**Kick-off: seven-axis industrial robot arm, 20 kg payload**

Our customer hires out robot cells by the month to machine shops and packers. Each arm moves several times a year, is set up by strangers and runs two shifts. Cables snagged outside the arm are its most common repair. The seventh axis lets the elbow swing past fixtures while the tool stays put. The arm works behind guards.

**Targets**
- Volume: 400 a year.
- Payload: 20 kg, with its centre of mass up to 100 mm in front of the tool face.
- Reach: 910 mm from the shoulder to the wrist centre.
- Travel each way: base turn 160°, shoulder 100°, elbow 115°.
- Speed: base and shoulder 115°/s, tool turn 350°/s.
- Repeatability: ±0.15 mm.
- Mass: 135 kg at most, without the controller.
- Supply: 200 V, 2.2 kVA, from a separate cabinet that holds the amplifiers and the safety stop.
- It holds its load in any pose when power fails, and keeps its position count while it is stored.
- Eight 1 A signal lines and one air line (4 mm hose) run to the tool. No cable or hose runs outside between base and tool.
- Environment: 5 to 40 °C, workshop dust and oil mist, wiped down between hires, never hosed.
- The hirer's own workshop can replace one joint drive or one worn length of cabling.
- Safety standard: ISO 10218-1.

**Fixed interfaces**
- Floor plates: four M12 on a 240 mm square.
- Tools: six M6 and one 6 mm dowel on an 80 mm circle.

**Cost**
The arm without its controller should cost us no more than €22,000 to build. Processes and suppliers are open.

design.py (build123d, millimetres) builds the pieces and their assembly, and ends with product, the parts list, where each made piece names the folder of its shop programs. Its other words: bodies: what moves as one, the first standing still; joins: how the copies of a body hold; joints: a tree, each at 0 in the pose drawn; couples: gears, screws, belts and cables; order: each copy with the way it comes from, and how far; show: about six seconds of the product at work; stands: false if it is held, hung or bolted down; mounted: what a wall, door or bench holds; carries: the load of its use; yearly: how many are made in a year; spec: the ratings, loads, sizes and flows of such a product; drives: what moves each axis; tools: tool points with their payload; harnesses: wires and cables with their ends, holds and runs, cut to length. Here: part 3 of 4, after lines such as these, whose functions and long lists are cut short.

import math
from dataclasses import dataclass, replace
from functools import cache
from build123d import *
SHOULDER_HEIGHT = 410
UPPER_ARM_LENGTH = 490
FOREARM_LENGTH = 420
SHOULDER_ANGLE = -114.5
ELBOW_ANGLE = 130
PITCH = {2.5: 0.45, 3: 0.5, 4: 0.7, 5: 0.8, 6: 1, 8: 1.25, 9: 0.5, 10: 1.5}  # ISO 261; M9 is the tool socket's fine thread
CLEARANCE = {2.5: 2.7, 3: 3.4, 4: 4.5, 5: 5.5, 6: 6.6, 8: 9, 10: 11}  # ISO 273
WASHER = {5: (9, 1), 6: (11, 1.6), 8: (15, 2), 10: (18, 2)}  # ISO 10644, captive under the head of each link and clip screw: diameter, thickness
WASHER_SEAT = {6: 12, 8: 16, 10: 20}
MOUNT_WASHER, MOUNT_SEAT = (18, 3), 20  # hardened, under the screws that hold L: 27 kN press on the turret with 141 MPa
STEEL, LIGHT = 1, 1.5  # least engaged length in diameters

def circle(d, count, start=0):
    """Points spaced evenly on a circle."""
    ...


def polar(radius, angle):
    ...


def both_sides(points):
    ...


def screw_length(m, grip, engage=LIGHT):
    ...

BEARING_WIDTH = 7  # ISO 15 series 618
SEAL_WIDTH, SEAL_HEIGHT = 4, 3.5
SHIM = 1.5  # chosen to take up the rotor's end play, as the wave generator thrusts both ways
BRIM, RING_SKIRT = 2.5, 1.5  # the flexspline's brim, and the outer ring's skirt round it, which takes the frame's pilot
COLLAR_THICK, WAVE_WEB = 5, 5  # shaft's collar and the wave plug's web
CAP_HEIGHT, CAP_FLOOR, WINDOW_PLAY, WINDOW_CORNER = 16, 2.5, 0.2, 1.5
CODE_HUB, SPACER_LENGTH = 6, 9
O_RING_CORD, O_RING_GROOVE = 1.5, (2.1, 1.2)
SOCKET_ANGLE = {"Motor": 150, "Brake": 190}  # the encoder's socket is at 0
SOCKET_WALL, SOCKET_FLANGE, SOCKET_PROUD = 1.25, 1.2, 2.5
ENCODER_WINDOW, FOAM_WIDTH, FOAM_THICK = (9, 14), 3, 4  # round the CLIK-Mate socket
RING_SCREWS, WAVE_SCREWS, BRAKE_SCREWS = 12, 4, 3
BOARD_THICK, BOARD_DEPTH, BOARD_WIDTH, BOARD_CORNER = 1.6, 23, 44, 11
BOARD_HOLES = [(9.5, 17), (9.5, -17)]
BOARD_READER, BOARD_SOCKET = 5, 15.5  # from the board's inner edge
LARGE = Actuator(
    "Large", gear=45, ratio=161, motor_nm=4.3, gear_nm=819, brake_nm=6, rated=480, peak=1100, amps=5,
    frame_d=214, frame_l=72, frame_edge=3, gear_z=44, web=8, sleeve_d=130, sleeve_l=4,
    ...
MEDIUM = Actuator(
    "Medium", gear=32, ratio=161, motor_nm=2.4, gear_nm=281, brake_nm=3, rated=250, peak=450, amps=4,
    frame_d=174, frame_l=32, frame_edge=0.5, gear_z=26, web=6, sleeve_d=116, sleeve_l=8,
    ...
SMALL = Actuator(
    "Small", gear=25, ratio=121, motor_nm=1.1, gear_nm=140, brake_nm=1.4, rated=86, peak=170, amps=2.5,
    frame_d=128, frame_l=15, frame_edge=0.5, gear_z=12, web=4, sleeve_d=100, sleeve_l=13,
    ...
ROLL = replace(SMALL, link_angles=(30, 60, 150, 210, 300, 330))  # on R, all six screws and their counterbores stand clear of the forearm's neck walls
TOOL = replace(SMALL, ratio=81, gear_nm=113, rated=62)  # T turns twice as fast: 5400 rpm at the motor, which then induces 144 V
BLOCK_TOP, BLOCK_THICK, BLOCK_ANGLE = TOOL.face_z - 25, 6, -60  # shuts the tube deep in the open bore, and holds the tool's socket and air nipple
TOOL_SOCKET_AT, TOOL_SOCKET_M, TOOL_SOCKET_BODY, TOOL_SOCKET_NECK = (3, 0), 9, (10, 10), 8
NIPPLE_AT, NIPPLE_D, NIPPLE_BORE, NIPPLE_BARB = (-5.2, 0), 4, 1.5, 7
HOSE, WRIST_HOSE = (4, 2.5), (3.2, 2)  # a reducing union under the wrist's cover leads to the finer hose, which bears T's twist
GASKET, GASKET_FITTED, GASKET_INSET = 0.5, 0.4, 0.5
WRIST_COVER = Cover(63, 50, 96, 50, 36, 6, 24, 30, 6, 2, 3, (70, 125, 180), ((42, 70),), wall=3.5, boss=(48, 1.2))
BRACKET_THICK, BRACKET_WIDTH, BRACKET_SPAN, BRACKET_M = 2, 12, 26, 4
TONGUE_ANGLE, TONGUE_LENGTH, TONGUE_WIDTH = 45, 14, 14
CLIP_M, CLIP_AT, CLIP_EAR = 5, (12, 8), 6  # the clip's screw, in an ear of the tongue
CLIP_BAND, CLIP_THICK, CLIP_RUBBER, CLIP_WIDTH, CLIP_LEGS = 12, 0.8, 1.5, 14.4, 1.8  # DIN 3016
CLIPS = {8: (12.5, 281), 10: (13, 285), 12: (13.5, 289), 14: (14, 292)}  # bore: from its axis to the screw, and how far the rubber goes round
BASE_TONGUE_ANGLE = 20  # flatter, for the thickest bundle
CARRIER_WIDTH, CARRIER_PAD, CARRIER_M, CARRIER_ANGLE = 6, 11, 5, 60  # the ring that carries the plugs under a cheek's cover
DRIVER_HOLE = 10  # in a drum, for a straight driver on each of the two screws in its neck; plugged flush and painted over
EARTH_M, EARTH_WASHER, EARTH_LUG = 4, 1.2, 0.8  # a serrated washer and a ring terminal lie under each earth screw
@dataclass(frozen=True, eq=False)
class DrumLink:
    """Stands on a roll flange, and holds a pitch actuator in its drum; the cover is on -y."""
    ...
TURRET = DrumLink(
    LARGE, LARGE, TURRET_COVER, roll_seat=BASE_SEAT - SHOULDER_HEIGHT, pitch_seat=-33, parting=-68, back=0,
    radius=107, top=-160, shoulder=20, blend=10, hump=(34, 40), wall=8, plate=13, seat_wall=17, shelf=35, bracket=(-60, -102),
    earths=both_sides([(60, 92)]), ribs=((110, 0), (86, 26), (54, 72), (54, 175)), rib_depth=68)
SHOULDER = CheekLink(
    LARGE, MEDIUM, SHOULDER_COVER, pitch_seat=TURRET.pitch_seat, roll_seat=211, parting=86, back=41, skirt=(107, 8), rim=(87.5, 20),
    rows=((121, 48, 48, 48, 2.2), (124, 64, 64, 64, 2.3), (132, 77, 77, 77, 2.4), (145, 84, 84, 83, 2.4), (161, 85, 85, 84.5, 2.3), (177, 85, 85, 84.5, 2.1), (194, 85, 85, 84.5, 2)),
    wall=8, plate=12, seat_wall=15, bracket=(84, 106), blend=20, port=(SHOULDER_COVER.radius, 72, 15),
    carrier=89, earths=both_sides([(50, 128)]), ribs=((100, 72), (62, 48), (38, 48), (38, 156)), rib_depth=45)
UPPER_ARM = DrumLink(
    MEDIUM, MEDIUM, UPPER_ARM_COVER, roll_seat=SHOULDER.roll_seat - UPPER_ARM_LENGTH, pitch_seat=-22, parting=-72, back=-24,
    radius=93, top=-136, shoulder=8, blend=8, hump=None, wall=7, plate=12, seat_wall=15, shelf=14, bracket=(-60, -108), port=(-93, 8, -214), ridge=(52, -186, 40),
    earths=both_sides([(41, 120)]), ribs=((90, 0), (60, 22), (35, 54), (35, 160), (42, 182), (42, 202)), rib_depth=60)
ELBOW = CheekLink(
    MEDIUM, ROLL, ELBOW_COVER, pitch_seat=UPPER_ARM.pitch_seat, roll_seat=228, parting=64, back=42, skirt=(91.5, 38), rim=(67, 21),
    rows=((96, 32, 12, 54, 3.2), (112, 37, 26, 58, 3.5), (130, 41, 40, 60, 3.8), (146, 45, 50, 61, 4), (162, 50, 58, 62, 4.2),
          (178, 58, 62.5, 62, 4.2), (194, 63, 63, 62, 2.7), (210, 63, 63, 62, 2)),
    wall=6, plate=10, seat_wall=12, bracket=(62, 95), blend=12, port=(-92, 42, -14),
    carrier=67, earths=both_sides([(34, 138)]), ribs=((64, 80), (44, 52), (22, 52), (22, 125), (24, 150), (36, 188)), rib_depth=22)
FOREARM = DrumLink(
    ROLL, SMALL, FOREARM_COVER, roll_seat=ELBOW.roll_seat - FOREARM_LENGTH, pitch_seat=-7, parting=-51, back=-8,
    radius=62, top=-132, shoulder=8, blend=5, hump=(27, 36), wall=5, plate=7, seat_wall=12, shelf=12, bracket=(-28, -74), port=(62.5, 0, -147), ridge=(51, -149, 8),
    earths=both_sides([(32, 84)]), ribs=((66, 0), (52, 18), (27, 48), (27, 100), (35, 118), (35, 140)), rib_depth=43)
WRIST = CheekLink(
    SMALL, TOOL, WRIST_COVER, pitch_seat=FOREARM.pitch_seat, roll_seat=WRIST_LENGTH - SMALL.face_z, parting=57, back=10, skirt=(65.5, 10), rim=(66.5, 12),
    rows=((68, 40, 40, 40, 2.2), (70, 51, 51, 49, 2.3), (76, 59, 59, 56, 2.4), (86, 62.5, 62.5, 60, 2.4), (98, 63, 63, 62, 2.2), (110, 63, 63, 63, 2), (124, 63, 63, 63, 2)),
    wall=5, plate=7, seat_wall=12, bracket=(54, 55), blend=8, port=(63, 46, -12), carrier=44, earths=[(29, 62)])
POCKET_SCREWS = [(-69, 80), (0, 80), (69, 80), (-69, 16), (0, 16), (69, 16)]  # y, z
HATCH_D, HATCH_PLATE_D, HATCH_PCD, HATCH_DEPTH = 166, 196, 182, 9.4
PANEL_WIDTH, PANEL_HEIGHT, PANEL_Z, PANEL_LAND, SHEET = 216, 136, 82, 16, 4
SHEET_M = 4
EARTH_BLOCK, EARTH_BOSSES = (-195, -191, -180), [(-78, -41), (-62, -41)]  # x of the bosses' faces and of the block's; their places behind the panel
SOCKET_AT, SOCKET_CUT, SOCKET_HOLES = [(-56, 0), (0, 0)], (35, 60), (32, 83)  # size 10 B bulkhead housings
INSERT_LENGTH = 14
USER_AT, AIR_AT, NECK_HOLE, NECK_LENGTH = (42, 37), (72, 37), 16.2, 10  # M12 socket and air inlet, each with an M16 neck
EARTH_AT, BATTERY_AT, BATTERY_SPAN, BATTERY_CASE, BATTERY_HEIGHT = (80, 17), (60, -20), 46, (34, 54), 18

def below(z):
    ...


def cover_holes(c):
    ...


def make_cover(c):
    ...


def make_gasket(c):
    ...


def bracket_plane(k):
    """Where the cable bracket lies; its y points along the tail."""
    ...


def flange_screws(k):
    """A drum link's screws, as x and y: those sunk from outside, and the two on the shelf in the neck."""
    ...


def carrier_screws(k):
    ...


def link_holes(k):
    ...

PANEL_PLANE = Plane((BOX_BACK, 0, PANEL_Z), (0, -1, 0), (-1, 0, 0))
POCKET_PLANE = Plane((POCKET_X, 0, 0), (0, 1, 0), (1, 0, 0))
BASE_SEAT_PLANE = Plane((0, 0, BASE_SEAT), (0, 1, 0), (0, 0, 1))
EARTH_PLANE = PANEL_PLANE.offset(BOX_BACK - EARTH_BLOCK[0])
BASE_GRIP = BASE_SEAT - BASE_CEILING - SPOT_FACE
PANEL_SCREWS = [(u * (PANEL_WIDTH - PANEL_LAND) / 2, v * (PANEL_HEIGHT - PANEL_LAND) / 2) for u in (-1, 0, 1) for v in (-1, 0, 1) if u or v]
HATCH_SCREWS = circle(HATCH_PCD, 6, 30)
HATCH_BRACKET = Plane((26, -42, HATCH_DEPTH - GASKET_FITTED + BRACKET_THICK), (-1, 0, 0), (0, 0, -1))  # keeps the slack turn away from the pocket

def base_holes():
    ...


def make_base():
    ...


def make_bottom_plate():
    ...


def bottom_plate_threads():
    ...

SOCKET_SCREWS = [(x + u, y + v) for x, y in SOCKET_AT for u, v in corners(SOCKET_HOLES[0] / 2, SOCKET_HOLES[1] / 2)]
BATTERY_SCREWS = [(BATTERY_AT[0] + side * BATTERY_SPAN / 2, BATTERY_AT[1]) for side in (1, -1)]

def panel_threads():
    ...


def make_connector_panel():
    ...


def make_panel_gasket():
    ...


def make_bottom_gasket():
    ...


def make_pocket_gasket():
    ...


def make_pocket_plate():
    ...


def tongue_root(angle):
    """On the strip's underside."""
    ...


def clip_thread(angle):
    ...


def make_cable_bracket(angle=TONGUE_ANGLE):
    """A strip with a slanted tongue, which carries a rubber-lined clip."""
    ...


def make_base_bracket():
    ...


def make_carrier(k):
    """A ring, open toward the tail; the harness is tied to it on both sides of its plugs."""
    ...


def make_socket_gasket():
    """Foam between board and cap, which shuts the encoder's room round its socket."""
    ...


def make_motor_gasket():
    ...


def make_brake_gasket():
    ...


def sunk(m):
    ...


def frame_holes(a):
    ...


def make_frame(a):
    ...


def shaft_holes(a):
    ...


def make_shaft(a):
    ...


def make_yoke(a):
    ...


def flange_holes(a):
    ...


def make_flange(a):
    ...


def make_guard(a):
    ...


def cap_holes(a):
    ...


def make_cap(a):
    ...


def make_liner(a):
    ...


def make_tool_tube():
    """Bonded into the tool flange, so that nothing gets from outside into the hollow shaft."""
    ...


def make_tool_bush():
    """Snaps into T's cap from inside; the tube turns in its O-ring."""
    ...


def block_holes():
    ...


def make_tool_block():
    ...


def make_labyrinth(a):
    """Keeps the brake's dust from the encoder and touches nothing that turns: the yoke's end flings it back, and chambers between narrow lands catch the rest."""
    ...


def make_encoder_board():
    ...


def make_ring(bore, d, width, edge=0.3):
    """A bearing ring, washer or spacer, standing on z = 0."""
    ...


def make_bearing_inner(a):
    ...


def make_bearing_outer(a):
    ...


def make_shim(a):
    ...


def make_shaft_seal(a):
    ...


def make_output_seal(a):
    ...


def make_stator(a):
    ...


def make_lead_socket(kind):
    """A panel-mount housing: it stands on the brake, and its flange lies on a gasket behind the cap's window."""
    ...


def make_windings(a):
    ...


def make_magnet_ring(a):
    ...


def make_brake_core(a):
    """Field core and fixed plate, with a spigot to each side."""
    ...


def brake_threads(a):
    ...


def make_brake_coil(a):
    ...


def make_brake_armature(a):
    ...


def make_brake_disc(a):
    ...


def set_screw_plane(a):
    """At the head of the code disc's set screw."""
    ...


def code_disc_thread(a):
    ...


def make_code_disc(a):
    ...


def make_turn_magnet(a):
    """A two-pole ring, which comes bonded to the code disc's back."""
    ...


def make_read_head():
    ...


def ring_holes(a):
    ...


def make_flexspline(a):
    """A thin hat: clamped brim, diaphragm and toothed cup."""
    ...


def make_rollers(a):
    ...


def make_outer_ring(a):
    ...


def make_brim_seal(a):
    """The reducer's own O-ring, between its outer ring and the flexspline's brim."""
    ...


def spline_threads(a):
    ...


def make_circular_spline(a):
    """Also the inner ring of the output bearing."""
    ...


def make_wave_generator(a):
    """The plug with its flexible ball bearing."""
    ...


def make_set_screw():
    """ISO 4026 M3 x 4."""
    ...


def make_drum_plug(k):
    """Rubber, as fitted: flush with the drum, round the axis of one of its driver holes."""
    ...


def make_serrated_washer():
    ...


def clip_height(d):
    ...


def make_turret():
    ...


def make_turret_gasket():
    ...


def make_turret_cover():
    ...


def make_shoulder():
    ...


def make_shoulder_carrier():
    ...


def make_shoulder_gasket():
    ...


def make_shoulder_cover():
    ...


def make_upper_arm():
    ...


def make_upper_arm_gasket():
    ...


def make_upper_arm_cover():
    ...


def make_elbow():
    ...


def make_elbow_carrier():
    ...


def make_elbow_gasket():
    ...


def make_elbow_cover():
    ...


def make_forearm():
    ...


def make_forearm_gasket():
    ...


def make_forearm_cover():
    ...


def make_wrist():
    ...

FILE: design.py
def make_wrist_carrier():
    return make_carrier(WRIST)


def make_wrist_gasket():
    return make_gasket(WRIST_COVER)


def make_wrist_cover():
    return make_cover(WRIST_COVER)


def make_large_frame():
    return make_frame(LARGE)


def make_large_shaft():
    return make_shaft(LARGE)


def make_large_yoke():
    return make_yoke(LARGE)


def make_large_flange():
    return make_flange(LARGE)


def make_large_guard():
    return make_guard(LARGE)


def make_large_cap():
    return make_cap(LARGE)


def make_large_labyrinth():
    return make_labyrinth(LARGE)


def make_large_liner():
    return make_liner(LARGE)


def make_medium_frame():
    return make_frame(MEDIUM)


def make_medium_shaft():
    return make_shaft(MEDIUM)


def make_medium_yoke():
    return make_yoke(MEDIUM)


def make_medium_flange():
    return make_flange(MEDIUM)


def make_medium_guard():
    return make_guard(MEDIUM)


def make_medium_cap():
    return make_cap(MEDIUM)


def make_medium_labyrinth():
    return make_labyrinth(MEDIUM)


def make_medium_liner():
    return make_liner(MEDIUM)


def make_small_frame():
    return make_frame(SMALL)


def make_small_shaft():
    return make_shaft(SMALL)


def make_small_yoke():
    return make_yoke(SMALL)


def make_small_flange():
    return make_flange(SMALL)


def make_roll_flange():
    return make_flange(ROLL)


def make_tool_flange():
    return make_flange(TOOL)


def make_small_guard():
    return make_guard(SMALL)


def make_small_cap():
    return make_cap(SMALL)


def make_small_labyrinth():
    return make_labyrinth(SMALL)


def make_small_liner():
    return make_liner(SMALL)


# ================================================================ Where each copy sits, and how it gets there
PLACES, PIECES, BODIES, JOINS, JOINTS, COUPLES, DRIVES = {}, {}, {"base": []}, [], [], [], []
HERE, OVER = Location(), Rot(180, 0, 0)


def point(at, *xyz):
    return [round(v, 3) for v in (at * Pos(*xyz)).position]


def direction(at, *xyz):
    return [round(v, 6) for v in ((at * Pos(*xyz)).position - at.position).normalized()]


def threads(patterns):
    return [{"male": False, "d": h.d, "pitch": PITCH[h.d], "from": point(h.plane.location, u, v, -h.sunk[1] if h.sunk else 0), "to": point(h.plane.location, u, v, -h.depth)}
            for h in patterns if h.kind == "tap" for u, v in h.points]


def made(name, material, finish, holes=(), folder=None):
    PIECES[name] = {"folder": (folder or name).lower().replace(" ", "_"), "material": material, "finish": finish, **({"threads": threads(holes)} if holes else {})}
    return name


def bought(name, what, material=None, finish=None, grams=None, holes=()):
    entry = {"bought": what, "material": material, "finish": finish, "grams": grams, "threads": threads(holes)}
    PIECES[name] = {key: value for key, value in entry.items() if value}
    return name


def put(piece, at, body):
    """Places one more copy of a piece, and gives its name."""
    PLACES.setdefault(piece, []).append(at)
    BODIES.setdefault(body, []).append(f"{piece}-{len(PLACES[piece])}")
    return BODIES[body][-1]


def step(copies, at=None, travel=60):
    """Copies that come in against the z of a place."""
    return {"put": copies if isinstance(copies, list) else [copies], **({"from": direction(at, 0, 0, 1), "travel": travel} if at else {})}


def screws(at, points, m, grip, body, engage=LIGHT):
    """A set of cap screws whose heads bear on a place's z = 0."""
    length = screw_length(m, grip, engage)
    piece = bought(f"Screw M{m}x{length}", f"ISO4762 M{m}x{length}", finish="blackened steel")
    return step([put(piece, at * Pos(u, v), body) for u, v in points], at, length + 2)


def washer_screws(at, points, m, grip, body, engage=STEEL, washer=None):
    """Their washers spread the preload, which bare heads would lose in the cast aluminium."""
    d, thick = washer or WASHER[m]
    length = screw_length(m, grip + thick, engage)
    piece = bought(f"Washer screw M{m}x{length}", f"socket head cap screw with captive hardened washer {d} x {thick}, {'' if washer else 'ISO 10644, '}M{m} x {length}", "alloy steel", "blackened steel")
    PIECES[piece]["threads"] = [{"male": True, "d": m, "pitch": PITCH[m], "from": [0, 0, 0], "to": [0, 0, thick - length]}]
    return step([put(piece, at * Pos(u, v), body) for u, v in points], at, length + 2)


def dowel(d, at, body, host):
    pin = put(bought(f"Dowel {d}x{2 * d}", f"ISO2338 {d}x{2 * d}"), at * Pos(0, 0, -d), body)
    JOINS.append([pin, host, "press"])  # m6 tapped into H7 and shut in between two holes; drawn at its nominal size
    return step(pin, at, 2 * d)


def earth_screw(name, at, body, engage=LIGHT):
    """Clamps a ring terminal on bare metal; the harness brings the terminal."""
    washer = put(bought("Serrated washer", f"serrated lock washer DIN 6798 A {EARTH_M + 0.3}", "spring steel", "zinc steel", 0.2), at, body)
    screw = screws(at * Pos(0, 0, EARTH_WASHER + EARTH_LUG), [(0, 0)], EARTH_M, EARTH_WASHER + EARTH_LUG, body, engage)
    EARTHS[name] = (screw["put"][0], at * Pos(0, 0, EARTH_WASHER))
    return [step(washer, at, 20), screw]


def frame_material(a):
    return "cast iron" if a is LARGE else "aluminium 6061-T6"


# The reducers, with this arm's hole patterns, the flat brakes, the code discs and the small motor's short stack are ordered to size
# Masses in grams, estimated from like units: large, medium, small
GRAMS = {
    "stator": (690, 300, 150), "windings": (420, 220, 120), "magnet ring": (330, 165, 88),
    "brake core": (1150, 830, 490), "brake coil": (75, 50, 30), "brake armature": (60, 42, 26), "brake disc": (32, 22, 14),
    "flexspline": (380, 190, 105), "outer ring": (2430, 1110, 570), "rollers": (240, 95, 50), "output seal": (12, 9, 7), "brim seal": (1.1, 0.8, 0.7),
    "circular spline": (1970, 810, 350), "wave generator": (1240, 390, 170), "code disc": (32, 26, 20), "turn magnet": (3, 2.5, 2), "bearing ring": (20, 15, 11)}


def tool_block(at, tube, body):
    """The wrist's harness ends in it, and is drawn in with it from the tool's side; a medium-strength retaining compound seals its seats, and lets go when the harness is changed."""
    plate = put(made("Tool block", "aluminium 6061-T6", "black anodised aluminium", block_holes()), at, body)
    socket = put(bought("Tool socket", "push-pull socket, size 0, 9 poles, 2 A, potted IP68, M9 x 0.5", "brass", "black", 5), at * Pos(*TOOL_SOCKET_AT), body)
    nipple = put(bought("Air nipple", "reducing barbed connector, 4 x 2.5 to 3.2 x 2 hose, 10 bar", "brass", "nickel", 1), at * Pos(*NIPPLE_AT), body)
    PIECES["Tool socket"]["threads"] = [{"male": True, "d": TOOL_SOCKET_M, "pitch": PITCH[TOOL_SOCKET_M], "from": [0, 0, 0], "to": [0, 0, -TOOL_SOCKET_NECK]}]
    JOINS.extend([[plate, tube, "glue"], [nipple, plate, "glue"]])
    return [{"group": "tool block", "steps": [step(plate), step(socket, at, 20), step(nipple, at, 30)]}, step("@tool block", at, 50)]

def actuator(axis, a, at, fixed, moving, paint, ring_finish="ground steel"):
    """Builds one actuator aside, as a group."""
    size, rotor, rear = a.name, f"{axis} rotor", at * OVER
    tool, column = "Tool" if a is TOOL else size, ("Large", "Medium", "Small").index(size)
    limit, pose, speed = TRAVEL[axis]
    output = at * Rot(0, 0, -90 if axis in "ER" else pose)  # as the next link's dowel hole lies

    def unit(part, what, material, finish, body, holes=(), prefix=size):
        return put(bought(f"{prefix} {part}", what, material, finish, GRAMS[part][column], holes), output if body == moving else at, body)

    def bearing(z, in_frame, on_shaft):
        what, grams = f"ball bearing 618{a.shaft_d // 5:02d}-2Z, {a.shaft_d} x {a.bearing_d} x {BEARING_WIDTH}", GRAMS["bearing ring"][column]
        rings = [put(bought(f"{size} bearing {side} ring", what, "bearing steel", "ground steel", grams), at * Pos(0, 0, z), body) for side, body in (("outer", fixed), ("inner", rotor))]
        JOINS.extend([[rings[0], frame, in_frame], [rings[1], shaft, on_shaft]])
        return rings

    def seal(place, body):
        return put(bought(f"{size} shaft seal", f"rotary shaft seal {a.shaft_d} x {a.seal_d:g} x {SEAL_WIDTH}, FKM", "rubber FKM", "black rubber", 3), at * place, body)

    def o_ring(bore, z, body):
        return put(bought(f"O-ring {bore:g}", f"ORING {bore:g}x{O_RING_CORD}", "rubber NBR"), at * Pos(0, 0, z), body)

    motor = f"frameless torque motor {a.stator_d} x {a.stack}, bore {a.rotor_bore}, {a.motor_nm} N m, 200 V {a.amps} A"
    brake = f"hollow spring-applied brake {a.brake_nm} N m, 24 V 10 W"
    gear = f"strain wave reducer, high-torque hat unit {a.gear} with crossed roller bearing, {a.ratio} to 1, {a.gear_nm} N m average"
    encoder = f"absolute encoder kit, 20 bit: reflective code disc with hub and two-pole magnet, bore {a.tail_d}"
    frame = put(made(f"{axis} axis frame", frame_material(a), paint, frame_holes(a), f"{size} frame"), at, fixed)
    shaft = put(made(f"{size} shaft", "alloy steel 42CrMo4", "ground steel", [shaft_holes(a)]), at, rotor)
    yoke = put(made(f"{size} yoke", "steel C45", "blackened steel"), at, rotor)
    flange = put(made("Roll flange" if a is ROLL else f"{tool} flange", "steel C45", paint if a is TOOL else "nickel", flange_holes(a)), output, moving)
    cap = put(made(f"{size} cap", "aluminium 6061-T6", "anodised aluminium"), at, fixed)
    liner = put(made("Tool bush" if a is TOOL else f"{size} liner", "acetal (POM)", "black plastic"), at, fixed)
    board_at = at * Pos(a.board_x, 0, a.brake_z - SPACER_LENGTH) * OVER
    board = put(made("Encoder board", "FR4", "green"), board_at, fixed)
    reader = "read head of the encoder kit: iC-PZ205 with its own blue LED on a four-pad carrier, programmed for its disc's track, SSI, 5 V 50 mA"
    head = put(bought("Read head", reader, "glass", "clear", 0.1), board_at * Pos(BOARD_READER, 0), fixed)
    foam = put(made("Socket gasket", "foam", "black rubber"), board_at * Pos(BOARD_SOCKET, 0, BOARD_THICK), fixed)
    socket_at = {kind: at * Rot(0, 0, angle) * Pos(a.socket_r, 0, a.brake_z) * OVER for kind, angle in SOCKET_ANGLE.items()}
    sockets = [put(bought(f"{kind} socket", f"Micro-Fit 3.0 panel-mount housing, {poles} poles", "PA6 V0", "black plastic", 1), socket_at[kind], fixed) for kind, poles in (("Motor", 4), ("Brake", 2))]
    collars = [put(made(f"{kind} gasket", "foam", "black rubber"), place * Pos(0, 0, CAP_HEIGHT - CAP_FLOOR - FOAM_THICK), fixed) for kind, place in socket_at.items()]
    spacer = bought("Board spacer", f"spacer sleeve 2.7 x 5 x {SPACER_LENGTH}", "brass", "nickel", 1)
    spacers = [put(spacer, board_at * Pos(x, y, -SPACER_LENGTH), fixed) for x, y in BOARD_HOLES]
    stator = [unit("stator", motor, "laminated silicon steel", "steel", fixed), unit("windings", motor, "copper, potted", "copper", fixed)]
    magnets = unit("magnet ring", motor, "steel ring with neodymium magnets", "nickel", rotor)
    brakes = [unit("brake core", brake, "mild steel S235", "zinc steel", fixed, brake_threads(a)), unit("brake coil", brake, "copper, potted", "copper", fixed),
              unit("brake armature", brake, "steel C45", "grey steel", fixed), unit("brake disc", brake, "steel with linings", "black", rotor)]
    code_disc = [unit("code disc", encoder, "stainless steel", "chrome", rotor, [code_disc_thread(a)]), unit("turn magnet", encoder, "bonded ferrite", "black", rotor)]
    labyrinth = put(made(f"{size} labyrinth", "aluminium 6061-T6", "aluminium"), at, fixed)
    set_at = at * set_screw_plane(a).location
    set_screw = put(bought("Set screw M3x4", "ISO4026 M3x4"), set_at, rotor)
    flexspline, wave = unit("flexspline", gear, "alloy steel", "bright steel", fixed, prefix=tool), unit("wave generator", gear, "bearing steel", "bright steel", rotor, prefix=tool)
    spline = unit("circular spline", gear, "bearing steel", "ground steel", moving, [spline_threads(a)], tool)
    gears = [flexspline, wave, spline, unit("brim seal", gear, "rubber NBR", "black rubber", fixed, prefix=tool), unit("outer ring", gear, "bearing steel", ring_finish, fixed, prefix=tool),
             unit("rollers", gear, "bearing steel", "chrome", fixed, prefix=tool), unit("output seal", gear, "rubber NBR", "black rubber", fixed, prefix=tool)]  # the rollers go round at half speed
    PLACES[f"{tool} output seal"][-1] = at * Pos(0, 0, a.gear_z + a.ring_h) * OVER
    hub_seal, flange_seal = seal(Pos(0, 0, a.seal_z), fixed), seal(Pos(0, 0, a.nose_z) * OVER, moving)
    proud = O_RING_GROOVE[1] - O_RING_CORD / 2
    PLACES[f"{tool} brim seal"][-1] = at * Pos(0, 0, a.gear_z + BRIM + proud)
    JOINS.extend([[stator[0], frame, "glue"], [magnets, yoke, "glue"], [yoke, shaft, "press"], [hub_seal, frame, "press"], [flange_seal, flange, "press"], [liner, cap, "snap"],
                  [labyrinth, brakes[0], "press"], [head, board, "solder"], [foam, board, "glue"], *[[collar, cap, "glue"] for collar in collars], [*code_disc, "glue"]])
    in_cap, in_flange = [step(cap), step(collars, at, 20)], [step(flange), step(flange_seal, rear, 20)]
    liner_seal = o_ring(a.liner_d, a.gland_z, fixed if a is TOOL else moving)
    JOINS.append([liner_seal, liner if a is TOOL else flange, "press"])  # 0.5 larger than its groove, so that only its bore slides
    if a is TOOL:
        tube = put(made("Tool tube", "aluminium 6061-T6", "black anodised aluminium"), at, moving)
        JOINS.append([tube, flange, "glue"])
        in_cap += [step(liner, at, 30), step(liner_seal, at, 20)]
        in_flange.append(step(tube, at, 100))
    else:
        in_cap.append(step(liner, rear, 140))
        in_flange.append(step(liner_seal, at, 20))
    steps = [
        step(frame), step(hub_seal, at), step(bearing(a.hub_foot, "press", "glue"), rear), step(stator, rear),
        {"group": f"{axis} shaft", "steps": [step(shaft), step(bearing(a.hub_top - BEARING_WIDTH, "glue", "press"), rear, 90)]}, step(f"@{axis} shaft", at, 130),
        step(put(bought(f"{size} shim", f"precision shim {a.shaft_d} x {a.shaft_d + 5} x {SHIM}", "spring steel", "ground steel", 2), at * Pos(0, 0, a.yoke_seat), rotor), rear, 70),
        {"group": rotor, "steps": [step(yoke), step(magnets, at)]}, step(f"@{rotor}", rear, 80),
        step(brakes, rear), screws(at * below(a.brake_z + sunk(3)[1]).location, circle(a.brake_pcd, BRAKE_SCREWS, -90), 3, a.brake_l - sunk(3)[1], fixed),
        step(labyrinth, rear, 30), step(code_disc, rear, 30), step(set_screw, set_at, 10), step(sockets, rear, 30), step(spacers, rear, 30),
        {"group": f"{axis} board", "steps": [step(board), step(head, at, 10), step(foam, rear, 10)]}, step(f"@{axis} board", rear, 30),
        screws(board_at * Pos(0, 0, BOARD_THICK), BOARD_HOLES, 2.5, BOARD_THICK + SPACER_LENGTH, fixed, STEEL),
        {"group": f"{axis} cap", "steps": in_cap}, step(f"@{axis} cap", rear, 140),
        screws(at * below(a.cap_z).location, cap_holes(a).points, 3, CAP_HEIGHT, fixed, STEEL),
        step(o_ring(a.o_rings[0], a.gear_z + proud, fixed), at), step(gears, at, 70),
        screws(at * Pos(0, 0, a.gear_z + a.ring_h - sunk(a.ring_m)[1]), ring_holes(a).points, a.ring_m, a.ring_h - sunk(a.ring_m)[1], fixed),
        screws(at * Pos(0, 0, a.collar_top + WAVE_WEB), shaft_holes(a).points, 3, WAVE_WEB, rotor),
        step(o_ring(a.o_rings[1], a.flange_z - proud, moving), at),
        {"group": f"{axis} flange", "steps": in_flange}, step(f"@{axis} flange", at, 100),
        screws(output * Pos(0, 0, a.face_z - sunk(a.spline_m)[1]), spline_threads(a).points, a.spline_m, a.flange_t - sunk(a.spline_m)[1], moving, STEEL)]
    if a is TOOL:
        steps += tool_block(output * Rot(0, 0, BLOCK_ANGLE) * Pos(0, 0, BLOCK_TOP), tube, moving)
    else:
        steps += [dowel(a.link_dowel, output * Pos(*a.dowel_at, a.face_z), moving, flange),
                  step(put(made(f"{size} guard", "acetal (POM)", "black plastic"), at * Pos(0, 0, a.face_z), moving), at, 20)]
    hinge = {"type": "hinge", "on": fixed, "at": point(at, 0, 0, a.race_z), "axis": direction(at, 0, 0, 1)}
    JOINTS.extend([{"name": axis, "moves": moving, "range": [-limit - pose, limit - pose], **hinge}, {"name": rotor, "moves": rotor, **hinge}])
    COUPLES.append({"follows": rotor, "drive": axis, "ratio": a.ratio, "between": [wave, spline], "unit": True})
    DRIVES.append({"joint": axis, "by": [stator[0], magnets], "rated": a.rated, "peak": a.peak, "speed": speed, "brake": True})
    SOCKETS[axis] = (a, at, {"Motor": stator[1], "Brake": brakes[0]}, board, steps[-1]["put"][-1])
    return {"group": f"{axis} actuator", "steps": steps}


def mount(axis, a, at, grip, host, fixed, moving, paint, **more):
    """An actuator, and the dowel and screws that fix it to its host."""
    points = circle(a.mount_pcd, RING_SCREWS, 15)
    heads = at * Pos(0, 0, a.mount_grip) if a.mount_grip else at * Pos(0, 0, -grip) * OVER
    return [dowel(a.mount_dowel, at * Pos(a.mount_pcd / 2, 0), fixed, host), actuator(axis, a, at, fixed, moving, paint, **more),
            step(f"@{axis} actuator", at, 150),
            washer_screws(heads, points, a.mount_m, grip, fixed, LIGHT, MOUNT_WASHER) if axis == "L" else screws(heads, points, a.mount_m, a.mount_grip or grip, fixed)]


def bracket(at, axis, body, heads=Pos(0, 0, BRACKET_THICK), engage=LIGHT):
    """With the clip that clamps the bundle and the end of its sleeve."""
    piece, angle = ("Base bracket", BASE_TONGUE_ANGLE) if body == "base" else ("Cable bracket", TONGUE_ANGLE)
    copy, d = put(made(piece, "steel DC01", "zinc steel", [clip_thread(angle)]), at, body), CLIP_SIZES[axis]
    ear, what = at * tongue_root(angle) * Pos(*CLIP_AT) * heads, f"P-clip {d} mm, band {CLIP_BAND} wide, rubber-lined steel, M{CLIP_M}"
    seat = ear * Pos(-CLIPS[d][0], 0)
    clip = [put(bought(f"Clip band {d}", what, "zinc steel", "zinc steel", 3 + d / 4), seat, body), put(bought(f"Clip lining {d}", what, "rubber NBR", "black rubber", round(d / 9, 1)), seat, body)]
    CLAMPS[axis] = {"by": clip[1], "at": point(seat, 0, 0, clip_height(d)), "along": direction(seat, 0, 1, 0)}
    return [{"group": f"{axis} clamp", "steps": [step(copy), step(clip, seat, 20), washer_screws(ear * Pos(0, 0, CLIP_LEGS), [(0, 0)], CLIP_M, CLIP_LEGS, body, BRACKET_THICK / CLIP_M)]},
            step(f"@{axis} clamp", at * heads), screws(at * heads, both_sides([(BRACKET_SPAN / 2, 0)]), BRACKET_M, BRACKET_THICK, body, engage)]


# Each axis: travel to either side, its angle as drawn, degrees a second
TRAVEL = {"S": (180, 0, 130), "L": (115, SHOULDER_ANGLE, 130), "E": (170, 0, 170), "U": (130, -ELBOW_ANGLE, 170), "R": (180, 0, 200), "B": (110, 0, 200), "T": (180, 0, 400)}
AT_TURRET = Pos(0, 0, SHOULDER_HEIGHT)
AT_SHOULDER = AT_TURRET * Rot(0, SHOULDER_ANGLE, 0)
AT_UPPER_ARM = AT_SHOULDER * Pos(0, 0, UPPER_ARM_LENGTH) * Rot(0, 0, 180)
AT_ELBOW = AT_UPPER_ARM * Rot(0, -ELBOW_ANGLE, 0)
AT_FOREARM = AT_ELBOW * Pos(0, 0, FOREARM_LENGTH) * Rot(0, 0, 180)
PAINT = {"base": "#a8a8a8 paint", "turret": "#b4b2be paint", "shoulder": "#93abc0 paint", "upper arm": "#9cbb94 paint",
         "elbow": "#b0b092 paint", "forearm": "#ccc483 paint", "wrist": "#c29f80 paint", "flange": "#a9c9c0 paint"}
# Each link, its place, the axis that it carries, and the body whose paint that axis's frame has
CHAIN = [("Turret", TURRET, AT_TURRET, "L", "turret"), ("Shoulder", SHOULDER, AT_SHOULDER, "E", "upper arm"), ("Upper arm", UPPER_ARM, AT_UPPER_ARM, "U", "elbow"),
         ("Elbow", ELBOW, AT_ELBOW, "R", "forearm"), ("Forearm", FOREARM, AT_FOREARM, "B", "wrist"), ("Wrist", WRIST, AT_FOREARM, "T", "flange")]
CLIP_SIZES = {"S": 14, "L": 14, "E": 12, "U": 12, "R": 10, "B": 10, "T": 8}  # the clip before each actuator
SOCKETS, CLAMPS, CARRIERS, EARTHS, CLOSING = {}, {}, {}, {}, []

BASE = put(made("Base", "cast iron", PAINT["base"], base_holes()), HERE, "base")
ORDER = [step(BASE), *mount("S", LARGE, BASE_SEAT_PLANE.location, BASE_GRIP, BASE, "base", "turret", PAINT["turret"])]
for (name, k, at, axis, painted), following in zip(CHAIN, list(PAINT)[2:]):
    body, flange_at, gasket_at = name.lower(), at * k.flange_plane.location, at * k.cover_plane.location
    cover_at = gasket_at * Pos(0, 0, GASKET_FITTED)
    link = put(made(name, "aluminium A356", PAINT[body], link_holes(k)), at, body)
    ORDER.append(step(link, flange_at, 80))
    if isinstance(k, DrumLink):
        outside, inside = flange_screws(k)
        ORDER += [washer_screws(at * Pos(0, 0, k.face + grip), points, k.roll.link_m, grip, body) for points, grip in ((outside, k.plate), (inside, k.shelf))]
        plug = bought(f"{name} plug", f"rubber push-in plug for a {DRIVER_HOLE} mm hole, painted over", "rubber NBR", PAINT[body], 0.4)
        plugs = [put(plug, at * Location((x, y), 180 * (x < 0)), body) for x, y in inside]
        JOINS += [[copy, link, "press"] for copy in plugs]
        ORDER.append(step(plugs, at, 20))
    else:
        ORDER.append(washer_screws(flange_at * Pos(0, 0, k.plate), k.pitch.link_screws, k.pitch.link_m, k.plate, body))
        CARRIERS[body] = (put(made(f"{name} carrier", "steel DC01", "zinc steel"), gasket_at, body), k, gasket_at)
        ORDER += [step(CARRIERS[body][0], gasket_at), screws(gasket_at * Pos(0, 0, BRACKET_THICK), carrier_screws(k), CARRIER_M, BRACKET_THICK, body)]
    if k is UPPER_ARM:  # plugs close the driver's holes
        plug = bought("Hole plug", f"rubber push-in plug for a {WASHER_SEAT[k.roll.link_m]} mm hole", "rubber NBR", "grey rubber", 0.5)
        plugs = [put(plug, at * Pos(x, y, k.top - (12.5 if abs(x) > 40 else 5.5)), body) for x, y in outside]
        JOINS += [[copy, link, "press"] for copy in plugs]
        ORDER.append(step(plugs, at, 20))
    ORDER += mount(axis, k.carried, at * k.seat_plane.location, k.seat_wall, link, body, following, PAINT[painted], **({"ring_finish": PAINT[painted]} if axis == "T" else {}))
    ORDER += bracket(at * bracket_plane(k).location, axis, body)
    for end, place in zip(("earth in", "earth out"), k.earths):
        ORDER += earth_screw(f"{body} {end}", gasket_at * Pos(*place), body)
    CLOSING += [step(put(made(f"{name} gasket", "rubber NBR", "grey rubber"), gasket_at, body), gasket_at),
                step(put(made(f"{name} cover", "aluminium A356", PAINT[body]), cover_at, body), cover_at),
                screws(cover_at * Pos(0, 0, k.cover.seat), cover_holes(k.cover).points, k.cover.m, k.cover.seat, body)]

POCKET_AT = POCKET_PLANE.location
POCKET_PLATE_AT = POCKET_AT * Pos(0, 0, GASKET_FITTED)
CLOSING += [step(put(made("Pocket gasket", "rubber NBR", "grey rubber"), POCKET_AT, "base"), POCKET_AT),
            step(put(made("Pocket plate", "mild steel S235", "zinc steel"), POCKET_PLATE_AT, "base"), POCKET_PLATE_AT),
            screws(POCKET_PLATE_AT * Pos(0, 0, SHEET), POCKET_SCREWS, SHEET_M, SHEET, "base")]
HATCH_AT, PANEL_AT = Pos(0, 0, HATCH_DEPTH - GASKET_FITTED - SHEET), PANEL_PLANE.offset(GASKET_FITTED).location
PANEL_OUTSIDE, PANEL_INSIDE = PANEL_AT * Pos(0, 0, SHEET), PANEL_AT * OVER
ORDER.append(step(put(made("Bottom gasket", "rubber NBR", "grey rubber"), Pos(0, 0, HATCH_DEPTH - GASKET), "base"), OVER))
ORDER += [{"group": "bottom plate", "steps": [step(put(made("Bottom plate", "mild steel S235", "zinc steel", [bottom_plate_threads()]), HATCH_AT, "base")),
                                              *bracket(HATCH_BRACKET.location, "S", "base", OVER, STEEL)]},
          step("@bottom plate", OVER), screws(HATCH_AT * OVER, HATCH_SCREWS, SHEET_M, SHEET, "base")]
for end, place in zip(("earth in", "earth out"), EARTH_BOSSES):
    ORDER += earth_screw(f"base {end}", EARTH_PLANE.location * Pos(*place), "base")
PANEL = put(made("Connector panel", "mild steel S235", "zinc steel", [panel_threads()]), PANEL_AT, "base")
CONNECTOR = "heavy-duty connector, bulkhead housing 10 B with 42-pole crimp insert, 250 V 10 A, with flange seal"
HOUSINGS = [put(bought("Panel socket", CONNECTOR, "aluminium", "grey paint", 150), PANEL_OUTSIDE * Pos(*place), "base") for place in SOCKET_AT]
INSERTS = [put(bought("Crimp insert", "42-pole crimp contact carrier", "PC", "light grey plastic", 45), PANEL_OUTSIDE * Pos(*place), "base") for place in SOCKET_AT]
JOINS += [[insert, housing, "snap"] for insert, housing in zip(INSERTS, HOUSINGS)]
USER_SOCKET = put(bought("User socket", "M12 panel socket, 8 poles, M16 x 1.5, with flange seal", "brass", "nickel", 22), PANEL_OUTSIDE * Pos(*USER_AT), "base")
AIR_INLET = put(bought("Air inlet", "push-in bulkhead union for 4 mm hose, M16 x 1.5, with flange seal", "brass", "nickel", 30), PANEL_OUTSIDE * Pos(*AIR_AT), "base")
NUTS = [put(bought("Socket nut", "lock nut M16 x 1.5", "brass", "nickel", 2.8), PANEL_AT * Pos(*place) * OVER, "base") for place in (USER_AT, AIR_AT)]
PIECES["User socket"]["threads"] = PIECES["Air inlet"]["threads"] = [{"male": True, "d": 16, "pitch": 1.5, "from": [0, 0, 0], "to": [0, 0, -NECK_LENGTH]}]
PIECES["Socket nut"]["threads"] = [{"male": False, "d": 16, "pitch": 1.5, "from": [0, 0, 0], "to": [0, 0, 3]}]
BATTERY = put(bought("Encoder battery", "lithium battery pack 3.6 V 8 Ah, primary, with fuse and flange seal", "ABS", "black plastic", 75), PANEL_OUTSIDE * Pos(*BATTERY_AT), "base")
ORDER.append(step(put(made("Panel gasket", "rubber NBR", "grey rubber"), PANEL_PLANE.location, "base"), PANEL_AT))
ORDER += [{"group": "panel", "steps": [
    step(PANEL), step(HOUSINGS, PANEL_AT), screws(PANEL_OUTSIDE * Pos(0, 0, 5), SOCKET_SCREWS, SHEET_M, 5, "base", STEEL), step(INSERTS, PANEL_INSIDE),
    step([USER_SOCKET, AIR_INLET], PANEL_AT), step(NUTS, PANEL_INSIDE), step(BATTERY, PANEL_AT),
    screws(PANEL_OUTSIDE * Pos(0, 0, SHEET), BATTERY_SCREWS, SHEET_M, SHEET, "base", STEEL),
    *earth_screw("panel earth", PANEL_AT * Pos(*EARTH_AT) * OVER, "base", STEEL)]},
    step("@panel", PANEL_AT), screws(PANEL_OUTSIDE, PANEL_SCREWS, SHEET_M, SHEET, "base") | {"travel": 120}, *CLOSING]

# ================================================================ Harnesses
# The controller's cabinet holds the amplifiers, the brake outputs and the two-channel stop circuit, which cuts the motors and drops the brakes.
# Power socket: 200 V three-phase and earth from one amplifier an axis (S, L 5 A; E, U 4 A; R, B, T 2.5 A), and 24 V 0.42 A to each brake.
# Signal socket: for each encoder board a screened pair with 5 V 0.1 A (3.6% lost on the way to T), and a screened RS-485 pair.
# Battery: 3.6 V, 10 uA a board, keeps the turn counts; it reaches each board by a screened pair.
# User socket and air inlet: eight screened wires of 1 A and one hose; they end in the tool block, which turns with the flange.
# All screens are earthed: behind each plug, solder sleeves join them to the SCREEN leads, one to a contact. Every line is insulated for 600 V.
# Earth: a 1.5 mm2 wire goes from the power socket to the base, and on across each joint from link to link; each ring has its own screw.
# Four sections part at plugs under the three cheek covers, and these plugs pass the bores. The outer three are plugged to their roll actuator on the bench.
# Through the joints the wires lie loose and greased in a closed, slack sleeve of PTFE fabric, and are clamped without twist at mid-travel; each roll joint has a slack turn.
# The bores of L, U and B, if they took all the twist, would ask 740, 1050 and 1090 degrees a metre. So no line has a sheath over 1.8 mm, which bears 1110;
# motors and brakes have single wires, which bear 2600, and the hose is sheared by 4% at most, less than it is strained in its usual bend.
BRAKE_AMPS, ENCODER_AMPS, BACKUP_AMPS, USER_WIRES = 0.42, 0.1, 0.00001, 8
MOTOR_LINE, BRAKE_LINE = {"Large": 0.5, "Medium": 0.5, "Small": 0.25}, 0.14  # mm2
SCREENED = "screened PTFE robot cable 600 V (thin wall; screen soldered to the SCREEN lead at each plug)"
SCREENED_PAIR = {"kind": f"2x0.08 twisted {SCREENED}", "d": 1.8}  # its cores are folded double in the signal socket's contacts
SCREENED_WIRE = {"kind": f"1x0.14 {SCREENED}", "d": 1.3}
USER_SCREENS = {1: 9, 5: 10}  # four screens share a lead: the first of their wires, and the lead's pin in a plug
EARTH_WIRE = "1.5 mm2 PTFE flex 600 V green-yellow"
PHASES = {"U": "red", "V": "white", "W": "black"}
# Net, pin on the board, colour, amps
ENCODER_CORES = [("+5V", 1, "red", ENCODER_AMPS), ("GND", 2, "black", ENCODER_AMPS), ("D+", 5, "blue", 0.03), ("D-", 6, "white", 0.03), ("SCREEN", 7, "green")]
BATTERY_CORES = [("BAT", 3, "orange", len(TRAVEL) * BACKUP_AMPS), ("GND", 4, "grey", len(TRAVEL) * BACKUP_AMPS)]
BODY = dict(zip(TRAVEL, PAINT))  # the body that carries each actuator
SECTIONS = {"Base": "SL", "Upper arm": "EU", "Forearm": "RB", "Wrist": "T"}
# For each axis: the free lengths from its clamp to motor, brake and encoder
BRANCHES = {"S": (90, 75, 108), "L": (126, 160, 150), "E": (88, 113, 112), "U": (132, 160, 150), "R": (84, 102, 104), "B": (104, 127, 121), "T": (53, 76, 76)}
THROUGH = {"S": 560, "L": 406, "E": 523, "U": 354, "R": 596, "B": 272, "T": 296}  # free length across each joint
CARRIER_TO_CLAMP = {"E": 124, "R": 104, "T": 67}
TOOL_SPLIT, TOOL_LENGTHS = 32, {"tool": 24, "tool air": 20}  # where wires and hose part behind the tool block, and their free lengths from there
PANEL_LENGTHS = {"power": 140, "signal": 125, "user": 148, "air": 150, "panel earth": 148, "base earth in": 130, "battery": 120}
SPLIT, SPLIT_LENGTH, SPLIT_WAY = (-125, 0, 36), 220, [[-65, -50, 24], [-10, -75, 20]]
# For each section: the free lengths to its four earth screws in turn, and along the carrier to the last one's tie
EARTH_LENGTHS = {"Base": (115, 80, 84, 110, 85), "Upper arm": (46, 44, 57, 130, 70), "Forearm": (48, 45, 63, 88)}
EARTH_TIE_ANGLE = 18
TIE_SKEW = {"out": 22, "in": -5}  # the bundles cross a carrier at a slant, which leads them past its screws
# On each carrier: the ties' angle to both sides of the plugs and the half bundles' diameter; each plug pair's place across and above the cover's face, and its free length,
# which is 1 less on the straighter side, where a section starts
PARTINGS = {"shoulder": (30, 11, {"motors": (-80, 9, 40), "air": (-99, 6, 52), "encoders": (90, 6, 45), "controls": (88, 11.5, 45)}),
            "elbow": (36, 7.5, {"motors": (-59, 7, 34), "air": (-73, 7, 46), "encoders": (67, 5.5, 40), "controls": (62, 11, 40)}),
            "wrist": (38, 6, {"motors": (-39, 6.5, 21), "air": (-47, 6.5, 32), "encoders": (45, 5.5, 27), "controls": (33, 5.5, 27)})}


def slack_turn(at, radii, heights, start, sweep):
    """Points along a coil round a place's z."""
    return [point(at, *polar(r, start + sweep * k), z) for k, (r, z) in enumerate(zip(radii, heights))]


def way(axis, hand=0):
    """Where the fitter leads the bundle through a joint; through a pitch joint its two halves lie side by side."""
    a, at, *_ = SOCKETS[axis]
    aside = -hand * a.liner_bore / 4
    bore = [point(at, aside, 0, a.cap_z + 6), point(at, 0, 0, a.face_z - 12)]
    return {"S": slack_turn(HERE, (36, 66, 84, 76, 46, 20), (26, 28, 30, 32, 40, 54), 62, 40) + bore,
            "E": [point(at, 0, 14, a.cap_z - 15)] + bore + slack_turn(AT_UPPER_ARM, (25, 46, 52, 52, 46), (-174, -164, -160, -158, -158), -20, 48) + [point(AT_UPPER_ARM, -8, -26, -154)],
            "R": slack_turn(AT_ELBOW, (22, 24, 26, 26, 22), (128, 138, 148, 156, 166), 30, -90) + bore,
            "T": slack_turn(AT_FOREARM, (36, 47, 48, 48, 40, 20), (79, 81, 81, 81, 80, 79), 55, -45) + bore}.get(axis, [point(at, aside, 14, a.cap_z - 13)] + bore)


def plug(on, by, at, x, y, z, **more):
    """An end that comes out against the z of a place."""
    return {"on": on, "by": by, "at": point(at, x, y, z), "out": direction(at, 0, 0, -1), "row": direction(at, 0, 1, 0), **more}


def earth_ring(name, out, **more):
    screw, at = EARTHS[name]
    return {"on": screw, "by": f"ring M{EARTH_M}", "at": point(at, 0, 0, 0), "out": direction(at, *out, 0), "row": direction(at, 0, 0, 1), **more}


def panel_pins(axes):
    """For each axis and for what all share, the end and its pins."""
    pins = {"user": ("user", 0), "battery": ("battery", 0), "air": "air"}
    for n, axis in enumerate(axes):
        pins |= {f"{axis} motor": ("power", 6 * n), f"{axis} brake": ("power", 6 * n + 4), f"{axis} encoder": ("signal", 6 * n)}
    return pins


def parting_pins(axes, side):
    pins = {"user": (f"controls {side}", 0), "battery": (f"encoders {side}", 0), "air": f"air {side}"}
    for n, axis in enumerate(axes):
        pins |= {f"{axis} motor": (f"motors {side}", 4 * n), f"{axis} brake": (f"controls {side}", USER_WIRES + len(USER_SCREENS) + 2 * n), f"{axis} encoder": (f"encoders {side}", 2 + 5 * n)}
    return pins


def pin(place, k):
    return f"{place[0]}.{place[1] + k}"


def parting(axes, side, mate, ends, holds, runs, **more):
    """One section's half of the plug pairs on a carrier: motors and air to one side, signals to the other."""
    (carrier, k, at), (angle, bundle, places), toward = CARRIERS[BODY[axes[0]]], PARTINGS[BODY[axes[0]]], 1 if side == "in" else -1
    count = len(axes)
    kinds = {"motors": f"Micro-Fit 2x{2 * count}", "air": "fitting", "encoders": f"DF11 2x{(5 * count + 3) // 2}", "controls": f"DF11 2x{(USER_WIRES + len(USER_SCREENS)) // 2 + count}"}
    (u, v), (along, inward) = polar(k.carrier, angle), polar(1, angle + TIE_SKEW[side])
    for half, hand in (("power", -1), ("signal", 1)):
        holds[f"{half} {side}"] = {"tie": carrier, "at": point(at, hand * u, toward * v, BRACKET_THICK + bundle / 2), "along": direction(at, -hand * toward * inward, along, 0), **more}
    for name, (across, height, length) in places.items():
        ends[f"{name} {side}"] = {"on": carrier, "by": kinds[name], "at": point(at, across, 0, height), "out": direction(at, 0, toward, 0), "row": direction(at, 1, 0, 0),
                                  "mates": f"{mate}.{name} {'out' if side == 'in' else 'in'}", **more}
        runs.append([f"{'power' if across < 0 else 'signal'} {side}", length - (side == "in"), f"{name} {side}"])


def conductors(axes, own, source, sink):
    """The wires and cables of one section, from the pins where it starts to those where each ends."""
    wires, cables, boards = [], [], [sink[f"{axis} encoder"] for axis in own]

    def cores(lines, *places):
        return [[net, *[str(on_board if place in boards else place[1] + k) for place in places], *rest] for k, (net, on_board, *rest) in enumerate(lines, 1)]

    for axis in axes:
        a, (motor, brake, encoder) = SOCKETS[axis][0], ([side[f"{axis} {what}"] for side in (source, sink)] for what in ("motor", "brake", "encoder"))
        phases = [*[(f"{axis}-{phase}", colour, a.amps) for phase, colour in PHASES.items()], ("PE", "green-yellow")]
        coil = [(f"{axis}-BRAKE{k}", "yellow", BRAKE_AMPS) for k in (1, 2)]
        for places, lines, size in ((motor, phases, MOTOR_LINE[a.name]), (brake, coil, BRAKE_LINE)):
            wires += [[net, *[pin(p, k) for p in places], f"{size} mm2 PTFE flex 600 V {colour}", *amps] for k, (net, colour, *amps) in enumerate(lines, 1)]
        lines = cores(ENCODER_CORES, *encoder)
        cables += [{**SCREENED_PAIR, "from": encoder[0][0], "to": encoder[1][0], "cores": pair} for pair in (lines[:2], lines[2:])]
    feeds = [(source["battery"], board) for board in boards] + ([(boards[-1], sink["battery"])] if "battery" in sink else [])
    cables += [{**SCREENED_PAIR, "from": start[0], "to": end[0], "cores": cores(BATTERY_CORES, start, end)} for start, end in feeds]
    user = [side["user"][0] for side in (source, sink)]
    for k in range(1, USER_WIRES + 1):  # on the two sockets both leads go to the shell's tag
        screen = [["SCREEN", *[str(USER_SCREENS[k if "controls" in end else 1]) for end in user], "green"]] if k in USER_SCREENS else []
        cables.append({**SCREENED_WIRE, "from": user[0], "to": user[1], "cores": [[f"USER{k}", str(k), str(k), "violet", 1], *screen]})
    d, bore = WRIST_HOSE if own == "T" else HOSE
    cables.append({"kind": f"PU hose {d}x{bore}", "d": d, "from": source["air"], "to": sink["air"]})
    return wires, cables


def harness(name, before, following):
    """One section: a roll axis, the pitch axis beyond it, and all that passes on."""
    own, order = SECTIONS[name], "".join(TRAVEL)
    axes, roll = order[order.index(own[0]):], own[0]
    onward, later = axes[len(own):], {"after": "@bottom plate"} if before else {}
    ends, holds, runs, earths = {}, {}, [], []
    if before:
        source = parting_pins(axes, "in")
        parting(axes, "in", before, ends, holds, runs, **later)
        runs += [[f"{half} in", CARRIER_TO_CLAMP[roll], f"{roll} clamp"] for half in ("power", "signal")]
    else:
        source = panel_pins(axes)
        ends |= PANEL_ENDS
        holds["split"] = {"at": SPLIT, "along": [1, -0.4, -0.2]}
        runs += [{"via": [end, length, "split"], **({"cover": "sleeve"} if end in ("power", "signal") else {})} for end, length in PANEL_LENGTHS.items()]
        runs.append({"via": ["split", SPLIT_LENGTH, *SPLIT_WAY, "S clamp"], "cover": "sleeve"})
        earths += [["PE", "power.PE", f"{end}.1", EARTH_WIRE] for end in ("panel earth", "base earth in")]
    sink = parting_pins(onward, "out") if onward else {"user": ("tool", 0), "air": "tool air"}
    for axis in own:
        a, at, units, board, _ = SOCKETS[axis]
        when = {} if axis == roll else later
        for kind, by in (("Motor", "Micro-Fit 2x2"), ("Brake", "Micro-Fit 2")):
            ends[f"{axis} {kind.lower()}"] = plug(units[kind], by, at * Rot(0, 0, SOCKET_ANGLE[kind]), a.socket_r, 0, a.cap_z - SOCKET_PROUD, **when)
        ends[f"{axis} encoder"] = {"board": board, "ref": "J1", **when}
        holds[f"{axis} clamp"] = CLAMPS[axis] | later
        for what, length in zip(("motor", "brake", "encoder"), BRANCHES[axis]):
            under_cover = [point(at, -35 if axis == "L" else -22, 45, a.cap_z - 17)] if axis in "LU" and what == "brake" else []
            in_reach = {"cover": "sleeve"} if (axis, what) == ("S", "motor") else {}  # of a finger, once the base's pocket is opened
            runs.append({"via": [f"{axis} clamp", length, *under_cover, f"{axis} {what}"], **in_reach})
            sink[f"{axis} {what}"] = (f"{axis} {what}", 0)
    if onward:
        pitch, (carrier, k, at) = own[1], CARRIERS[BODY[onward[0]]]
        parting(onward, "out", following, ends, holds, runs, **later)
        runs.append({"via": [f"{roll} clamp", THROUGH[roll], *way(roll), f"{pitch} clamp"], "cover": "grey sleeve"})
        for half, hand in (("power", -1), ("signal", 1)):
            lobe = [point(at, hand * u * k.carrier, -v * k.carrier, z) for u, v, z in ((0.12, 0.4, 12), (0.45, 0.7, 12))]
            runs.append({"via": [f"{pitch} clamp", THROUGH[pitch], *way(pitch, hand), *lobe, f"{half} out"], "cover": "grey sleeve"})
        rings = [f"{BODY[roll]} earth out", f"{BODY[pitch]} earth in", f"{BODY[pitch]} earth out", f"{BODY[onward[0]]} earth in"]
        ends |= {ring_name: earth_ring(ring_name, out, **later) for ring_name, out in zip(rings, ((1, 0) if before else (0, 1), (-1, -0.6), (1, -0.6), (-0.3, -1)))}
        starts = [f"{roll} clamp" if before else "split", f"{pitch} clamp", f"{pitch} clamp", "signal out"]
        if k is not WRIST:
            inside = polar(k.carrier - CARRIER_WIDTH / 2 - 1.2, EARTH_TIE_ANGLE)
            holds["earth tie"] = {"tie": carrier, "at": point(at, *inside, BRACKET_THICK / 2), "along": direction(at, *polar(1, EARTH_TIE_ANGLE + 90), 0), **later}
            starts.insert(3, "earth tie")
        runs += [list(run) for run in zip(starts, EARTH_LENGTHS[name], [*rings, "earth tie"])]
        earths += [["PE", f"{start}.1", f"{end}.1", EARTH_WIRE] for start, end in (rings[:2], rings[2:])]
    else:
        at = PLACES["Tool block"][0]
        ends["tool"] = plug("Tool socket-1", "mould", at, *TOOL_SOCKET_AT, -TOOL_SOCKET_NECK, pitch=0.9, after="Air nipple-1")
        ends["tool air"] = plug("Air nipple-1", "fitting", at, *NIPPLE_AT, -BLOCK_THICK - NIPPLE_BARB, after="Air nipple-1")
        holds["tool split"] = {"at": point(at, 0, 0, -TOOL_SPLIT), "along": direction(at, 0, 0, 1), "body": "flange"}
        runs += [{"via": ["T clamp", THROUGH["T"], *way("T")[:-1], "tool split"], "cover": "grey sleeve"}, *[["tool split", length, end] for end, length in TOOL_LENGTHS.items()]]
    wires, cables = conductors(axes, own, source, sink)
    return {"name": name, "after": SOCKETS[roll][-1] if before else "@bottom plate", "ends": ends, "holds": holds, "runs": runs, "wires": earths + wires, "cables": cables}


PANEL_ENDS = {
    **{name: plug(housing, "heavy-duty", PANEL_OUTSIDE, *place, -INSERT_LENGTH, drawn=insert, amps=10, keyed="coding pins", fitted_in_place=True)
       for name, housing, insert, place in zip(("power", "signal"), HOUSINGS, INSERTS, SOCKET_AT)},
    "user": plug(USER_SOCKET, "solder", PANEL_OUTSIDE, *USER_AT, -NECK_LENGTH, pitch=1.6),
    "air": plug(AIR_INLET, "fitting", PANEL_OUTSIDE, *AIR_AT, -NECK_LENGTH),
    "battery": plug(BATTERY, "JST PH 2", PANEL_OUTSIDE, *BATTERY_AT, -BATTERY_HEIGHT),
    "panel earth": earth_ring("panel earth", (-1, 0)), "base earth in": earth_ring("base earth in", (0, 1))}
HARNESSES = [harness(*names) for names in zip(SECTIONS, [None, *SECTIONS], [*list(SECTIONS)[1:], None])]


def copies(piece, shape):
    return [at * shape for at in PLACES[piece]]


if __name__ == "__main__":
    assembly = Compound(children=[
        *copies("Base", make_base()),  # Base
        *copies("S axis frame", make_large_frame()),  # S axis frame

        *copies("Large shaft", make_large_shaft()),  # Large shaft
        *copies("Large yoke", make_large_yoke()),  # Large yoke
        *copies("Large flange", make_large_flange()),  # Large flange
        *copies("Large cap", make_large_cap()),  # Large cap
        *copies("Large labyrinth", make_large_labyrinth()),  # Large labyrinth
        *copies("Large liner", make_large_liner()),  # Large liner
        *copies("Encoder board", make_encoder_board()),  # Encoder board
        *copies("Socket gasket", make_socket_gasket()),  # Socket gasket
        *copies("Motor gasket", make_motor_gasket()),  # Motor gasket
        *copies("Brake gasket", make_brake_gasket()),  # Brake gasket
        *copies("Large guard", make_large_guard()),  # Large guard
        *copies("Turret", make_turret()),  # Turret
        *copies("L axis frame", make_large_frame()),  # L axis frame
        *copies("Cable bracket", make_cable_bracket()),  # Cable bracket
        *copies("Turret gasket", make_turret_gasket()),  # Turret gasket
        *copies("Turret cover", make_turret_cover()),  # Turret cover
        *copies("Shoulder", make_shoulder()),  # Shoulder
        *copies("Shoulder carrier", make_shoulder_carrier()),  # Shoulder carrier
        *copies("E axis frame", make_medium_frame()),  # E axis frame
        *copies("Medium shaft", make_medium_shaft()),  # Medium shaft
        *copies("Medium yoke", make_medium_yoke()),  # Medium yoke
        *copies("Medium flange", make_medium_flange()),  # Medium flange
        *copies("Medium cap", make_medium_cap()),  # Medium cap
        *copies("Medium labyrinth", make_medium_labyrinth()),  # Medium labyrinth
        *copies("Medium liner", make_medium_liner()),  # Medium liner
        *copies("Medium guard", make_medium_guard()),  # Medium guard
        *copies("Shoulder gasket", make_shoulder_gasket()),  # Shoulder gasket
        *copies("Shoulder cover", make_shoulder_cover()),  # Shoulder cover
        *copies("Upper arm", make_upper_arm()),  # Upper arm
        *copies("U axis frame", make_medium_frame()),  # U axis frame
        *copies("Upper arm gasket", make_upper_arm_gasket()),  # Upper arm gasket
        *copies("Upper arm cover", make_upper_arm_cover()),  # Upper arm cover
        *copies("Elbow", make_elbow()),  # Elbow
        *copies("Elbow carrier", make_elbow_carrier()),  # Elbow carrier
        *copies("R axis frame", make_small_frame()),  # R axis frame
        *copies("Small shaft", make_small_shaft()),  # Small shaft
        *copies("Small yoke", make_small_yoke()),  # Small yoke
        *copies("Roll flange", make_roll_flange()),  # Roll flange
        *copies("Small cap", make_small_cap()),  # Small cap
        *copies("Small labyrinth", make_small_labyrinth()),  # Small labyrinth
        *copies("Small liner", make_small_liner()),  # Small liner
        *copies("Small guard", make_small_guard()),  # Small guard
        *copies("Elbow gasket", make_elbow_gasket()),  # Elbow gasket
        *copies("Elbow cover", make_elbow_cover()),  # Elbow cover
        *copies("Forearm", make_forearm()),  # Forearm
        *copies("B axis frame", make_small_frame()),  # B axis frame
        *copies("Small flange", make_small_flange()),  # Small flange
        *copies("Forearm gasket", make_forearm_gasket()),  # Forearm gasket
        *copies("Forearm cover", make_forearm_cover()),  # Forearm cover
        *copies("Wrist", make_wrist()),  # Wrist
        *copies("Wrist carrier", make_wrist_carrier()),  # Wrist carrier
        *copies("T axis frame", make_small_frame()),  # T axis frame
        *copies("Tool flange", make_tool_flange()),  # Tool flange
        *copies("Tool tube", make_tool_tube()),  # Tool tube
        *copies("Tool bush", make_tool_bush()),  # Tool bush
        *copies("Tool block", make_tool_block()),  # Tool block
        *copies("Wrist gasket", make_wrist_gasket()),  # Wrist gasket
        *copies("Wrist cover", make_wrist_cover()),  # Wrist cover
        *copies("Bottom plate", make_bottom_plate()),  # Bottom plate
        *copies("Base bracket", make_base_bracket()),  # Base bracket
        *copies("Connector panel", make_connector_panel()),  # Connector panel
        *copies("Panel gasket", make_panel_gasket()),  # Panel gasket
        *copies("Bottom gasket", make_bottom_gasket()),  # Bottom gasket
        *copies("Pocket gasket", make_pocket_gasket()),  # Pocket gasket
        *copies("Pocket plate", make_pocket_plate()),  # Pocket plate
        *copies("Read head", make_read_head()),  # Read head
        *copies("Motor socket", make_lead_socket("Motor")),  # Motor socket
        *copies("Brake socket", make_lead_socket("Brake")),  # Brake socket
        *copies("Board spacer", make_ring(CLEARANCE[2.5], 5, SPACER_LENGTH)),  # Board spacer
        *copies("Large stator", make_stator(LARGE)),  # Large stator
        *copies("Large windings", make_windings(LARGE)),  # Large windings
        *copies("Large magnet ring", make_magnet_ring(LARGE)),  # Large magnet ring
        *copies("Large brake core", make_brake_core(LARGE)),  # Large brake core
        *copies("Large brake coil", make_brake_coil(LARGE)),  # Large brake coil
        *copies("Large brake armature", make_brake_armature(LARGE)),  # Large brake armature
        *copies("Large brake disc", make_brake_disc(LARGE)),  # Large brake disc
        *copies("Large code disc", make_code_disc(LARGE)),  # Large code disc
        *copies("Large turn magnet", make_turn_magnet(LARGE)),  # Large turn magnet
        *copies("Set screw M3x4", make_set_screw()),  # Set screw M3x4
        *copies("Large flexspline", make_flexspline(LARGE)),  # Large flexspline
        *copies("Large wave generator", make_wave_generator(LARGE)),  # Large wave generator
        *copies("Large circular spline", make_circular_spline(LARGE)),  # Large circular spline
        *copies("Large brim seal", make_brim_seal(LARGE)),  # Large brim seal
        *copies("Large outer ring", make_outer_ring(LARGE)),  # Large outer ring
        *copies("Large rollers", make_rollers(LARGE)),  # Large rollers
        *copies("Large output seal", make_output_seal(LARGE)),  # Large output seal
        *copies("Large shaft seal", make_shaft_seal(LARGE)),  # Large shaft seal
        *copies("Large bearing outer ring", make_bearing_outer(LARGE)),  # Large bearing outer ring
        *copies("Large bearing inner ring", make_bearing_inner(LARGE)),  # Large bearing inner ring
        *copies("Large shim", make_shim(LARGE)),  # Large shim
        *copies("Turret plug", make_drum_plug(TURRET)),  # Turret plug
        *copies("Serrated washer", make_serrated_washer()),  # Serrated washer
        *copies("Medium stator", make_stator(MEDIUM)),  # Medium stator
        *copies("Medium windings", make_windings(MEDIUM)),  # Medium windings
        *copies("Medium magnet ring", make_magnet_ring(MEDIUM)),  # Medium magnet ring
        *copies("Medium brake core", make_brake_core(MEDIUM)),  # Medium brake core
        *copies("Medium brake coil", make_brake_coil(MEDIUM)),  # Medium brake coil
        *copies("Medium brake armature", make_brake_armature(MEDIUM)),  # Medium brake armature
        *copies("Medium brake disc", make_brake_disc(MEDIUM)),  # Medium brake disc
        *copies("Medium code disc", make_code_disc(MEDIUM)),  # Medium code disc
        *copies("Medium turn magnet", make_turn_magnet(MEDIUM)),  # Medium turn magnet
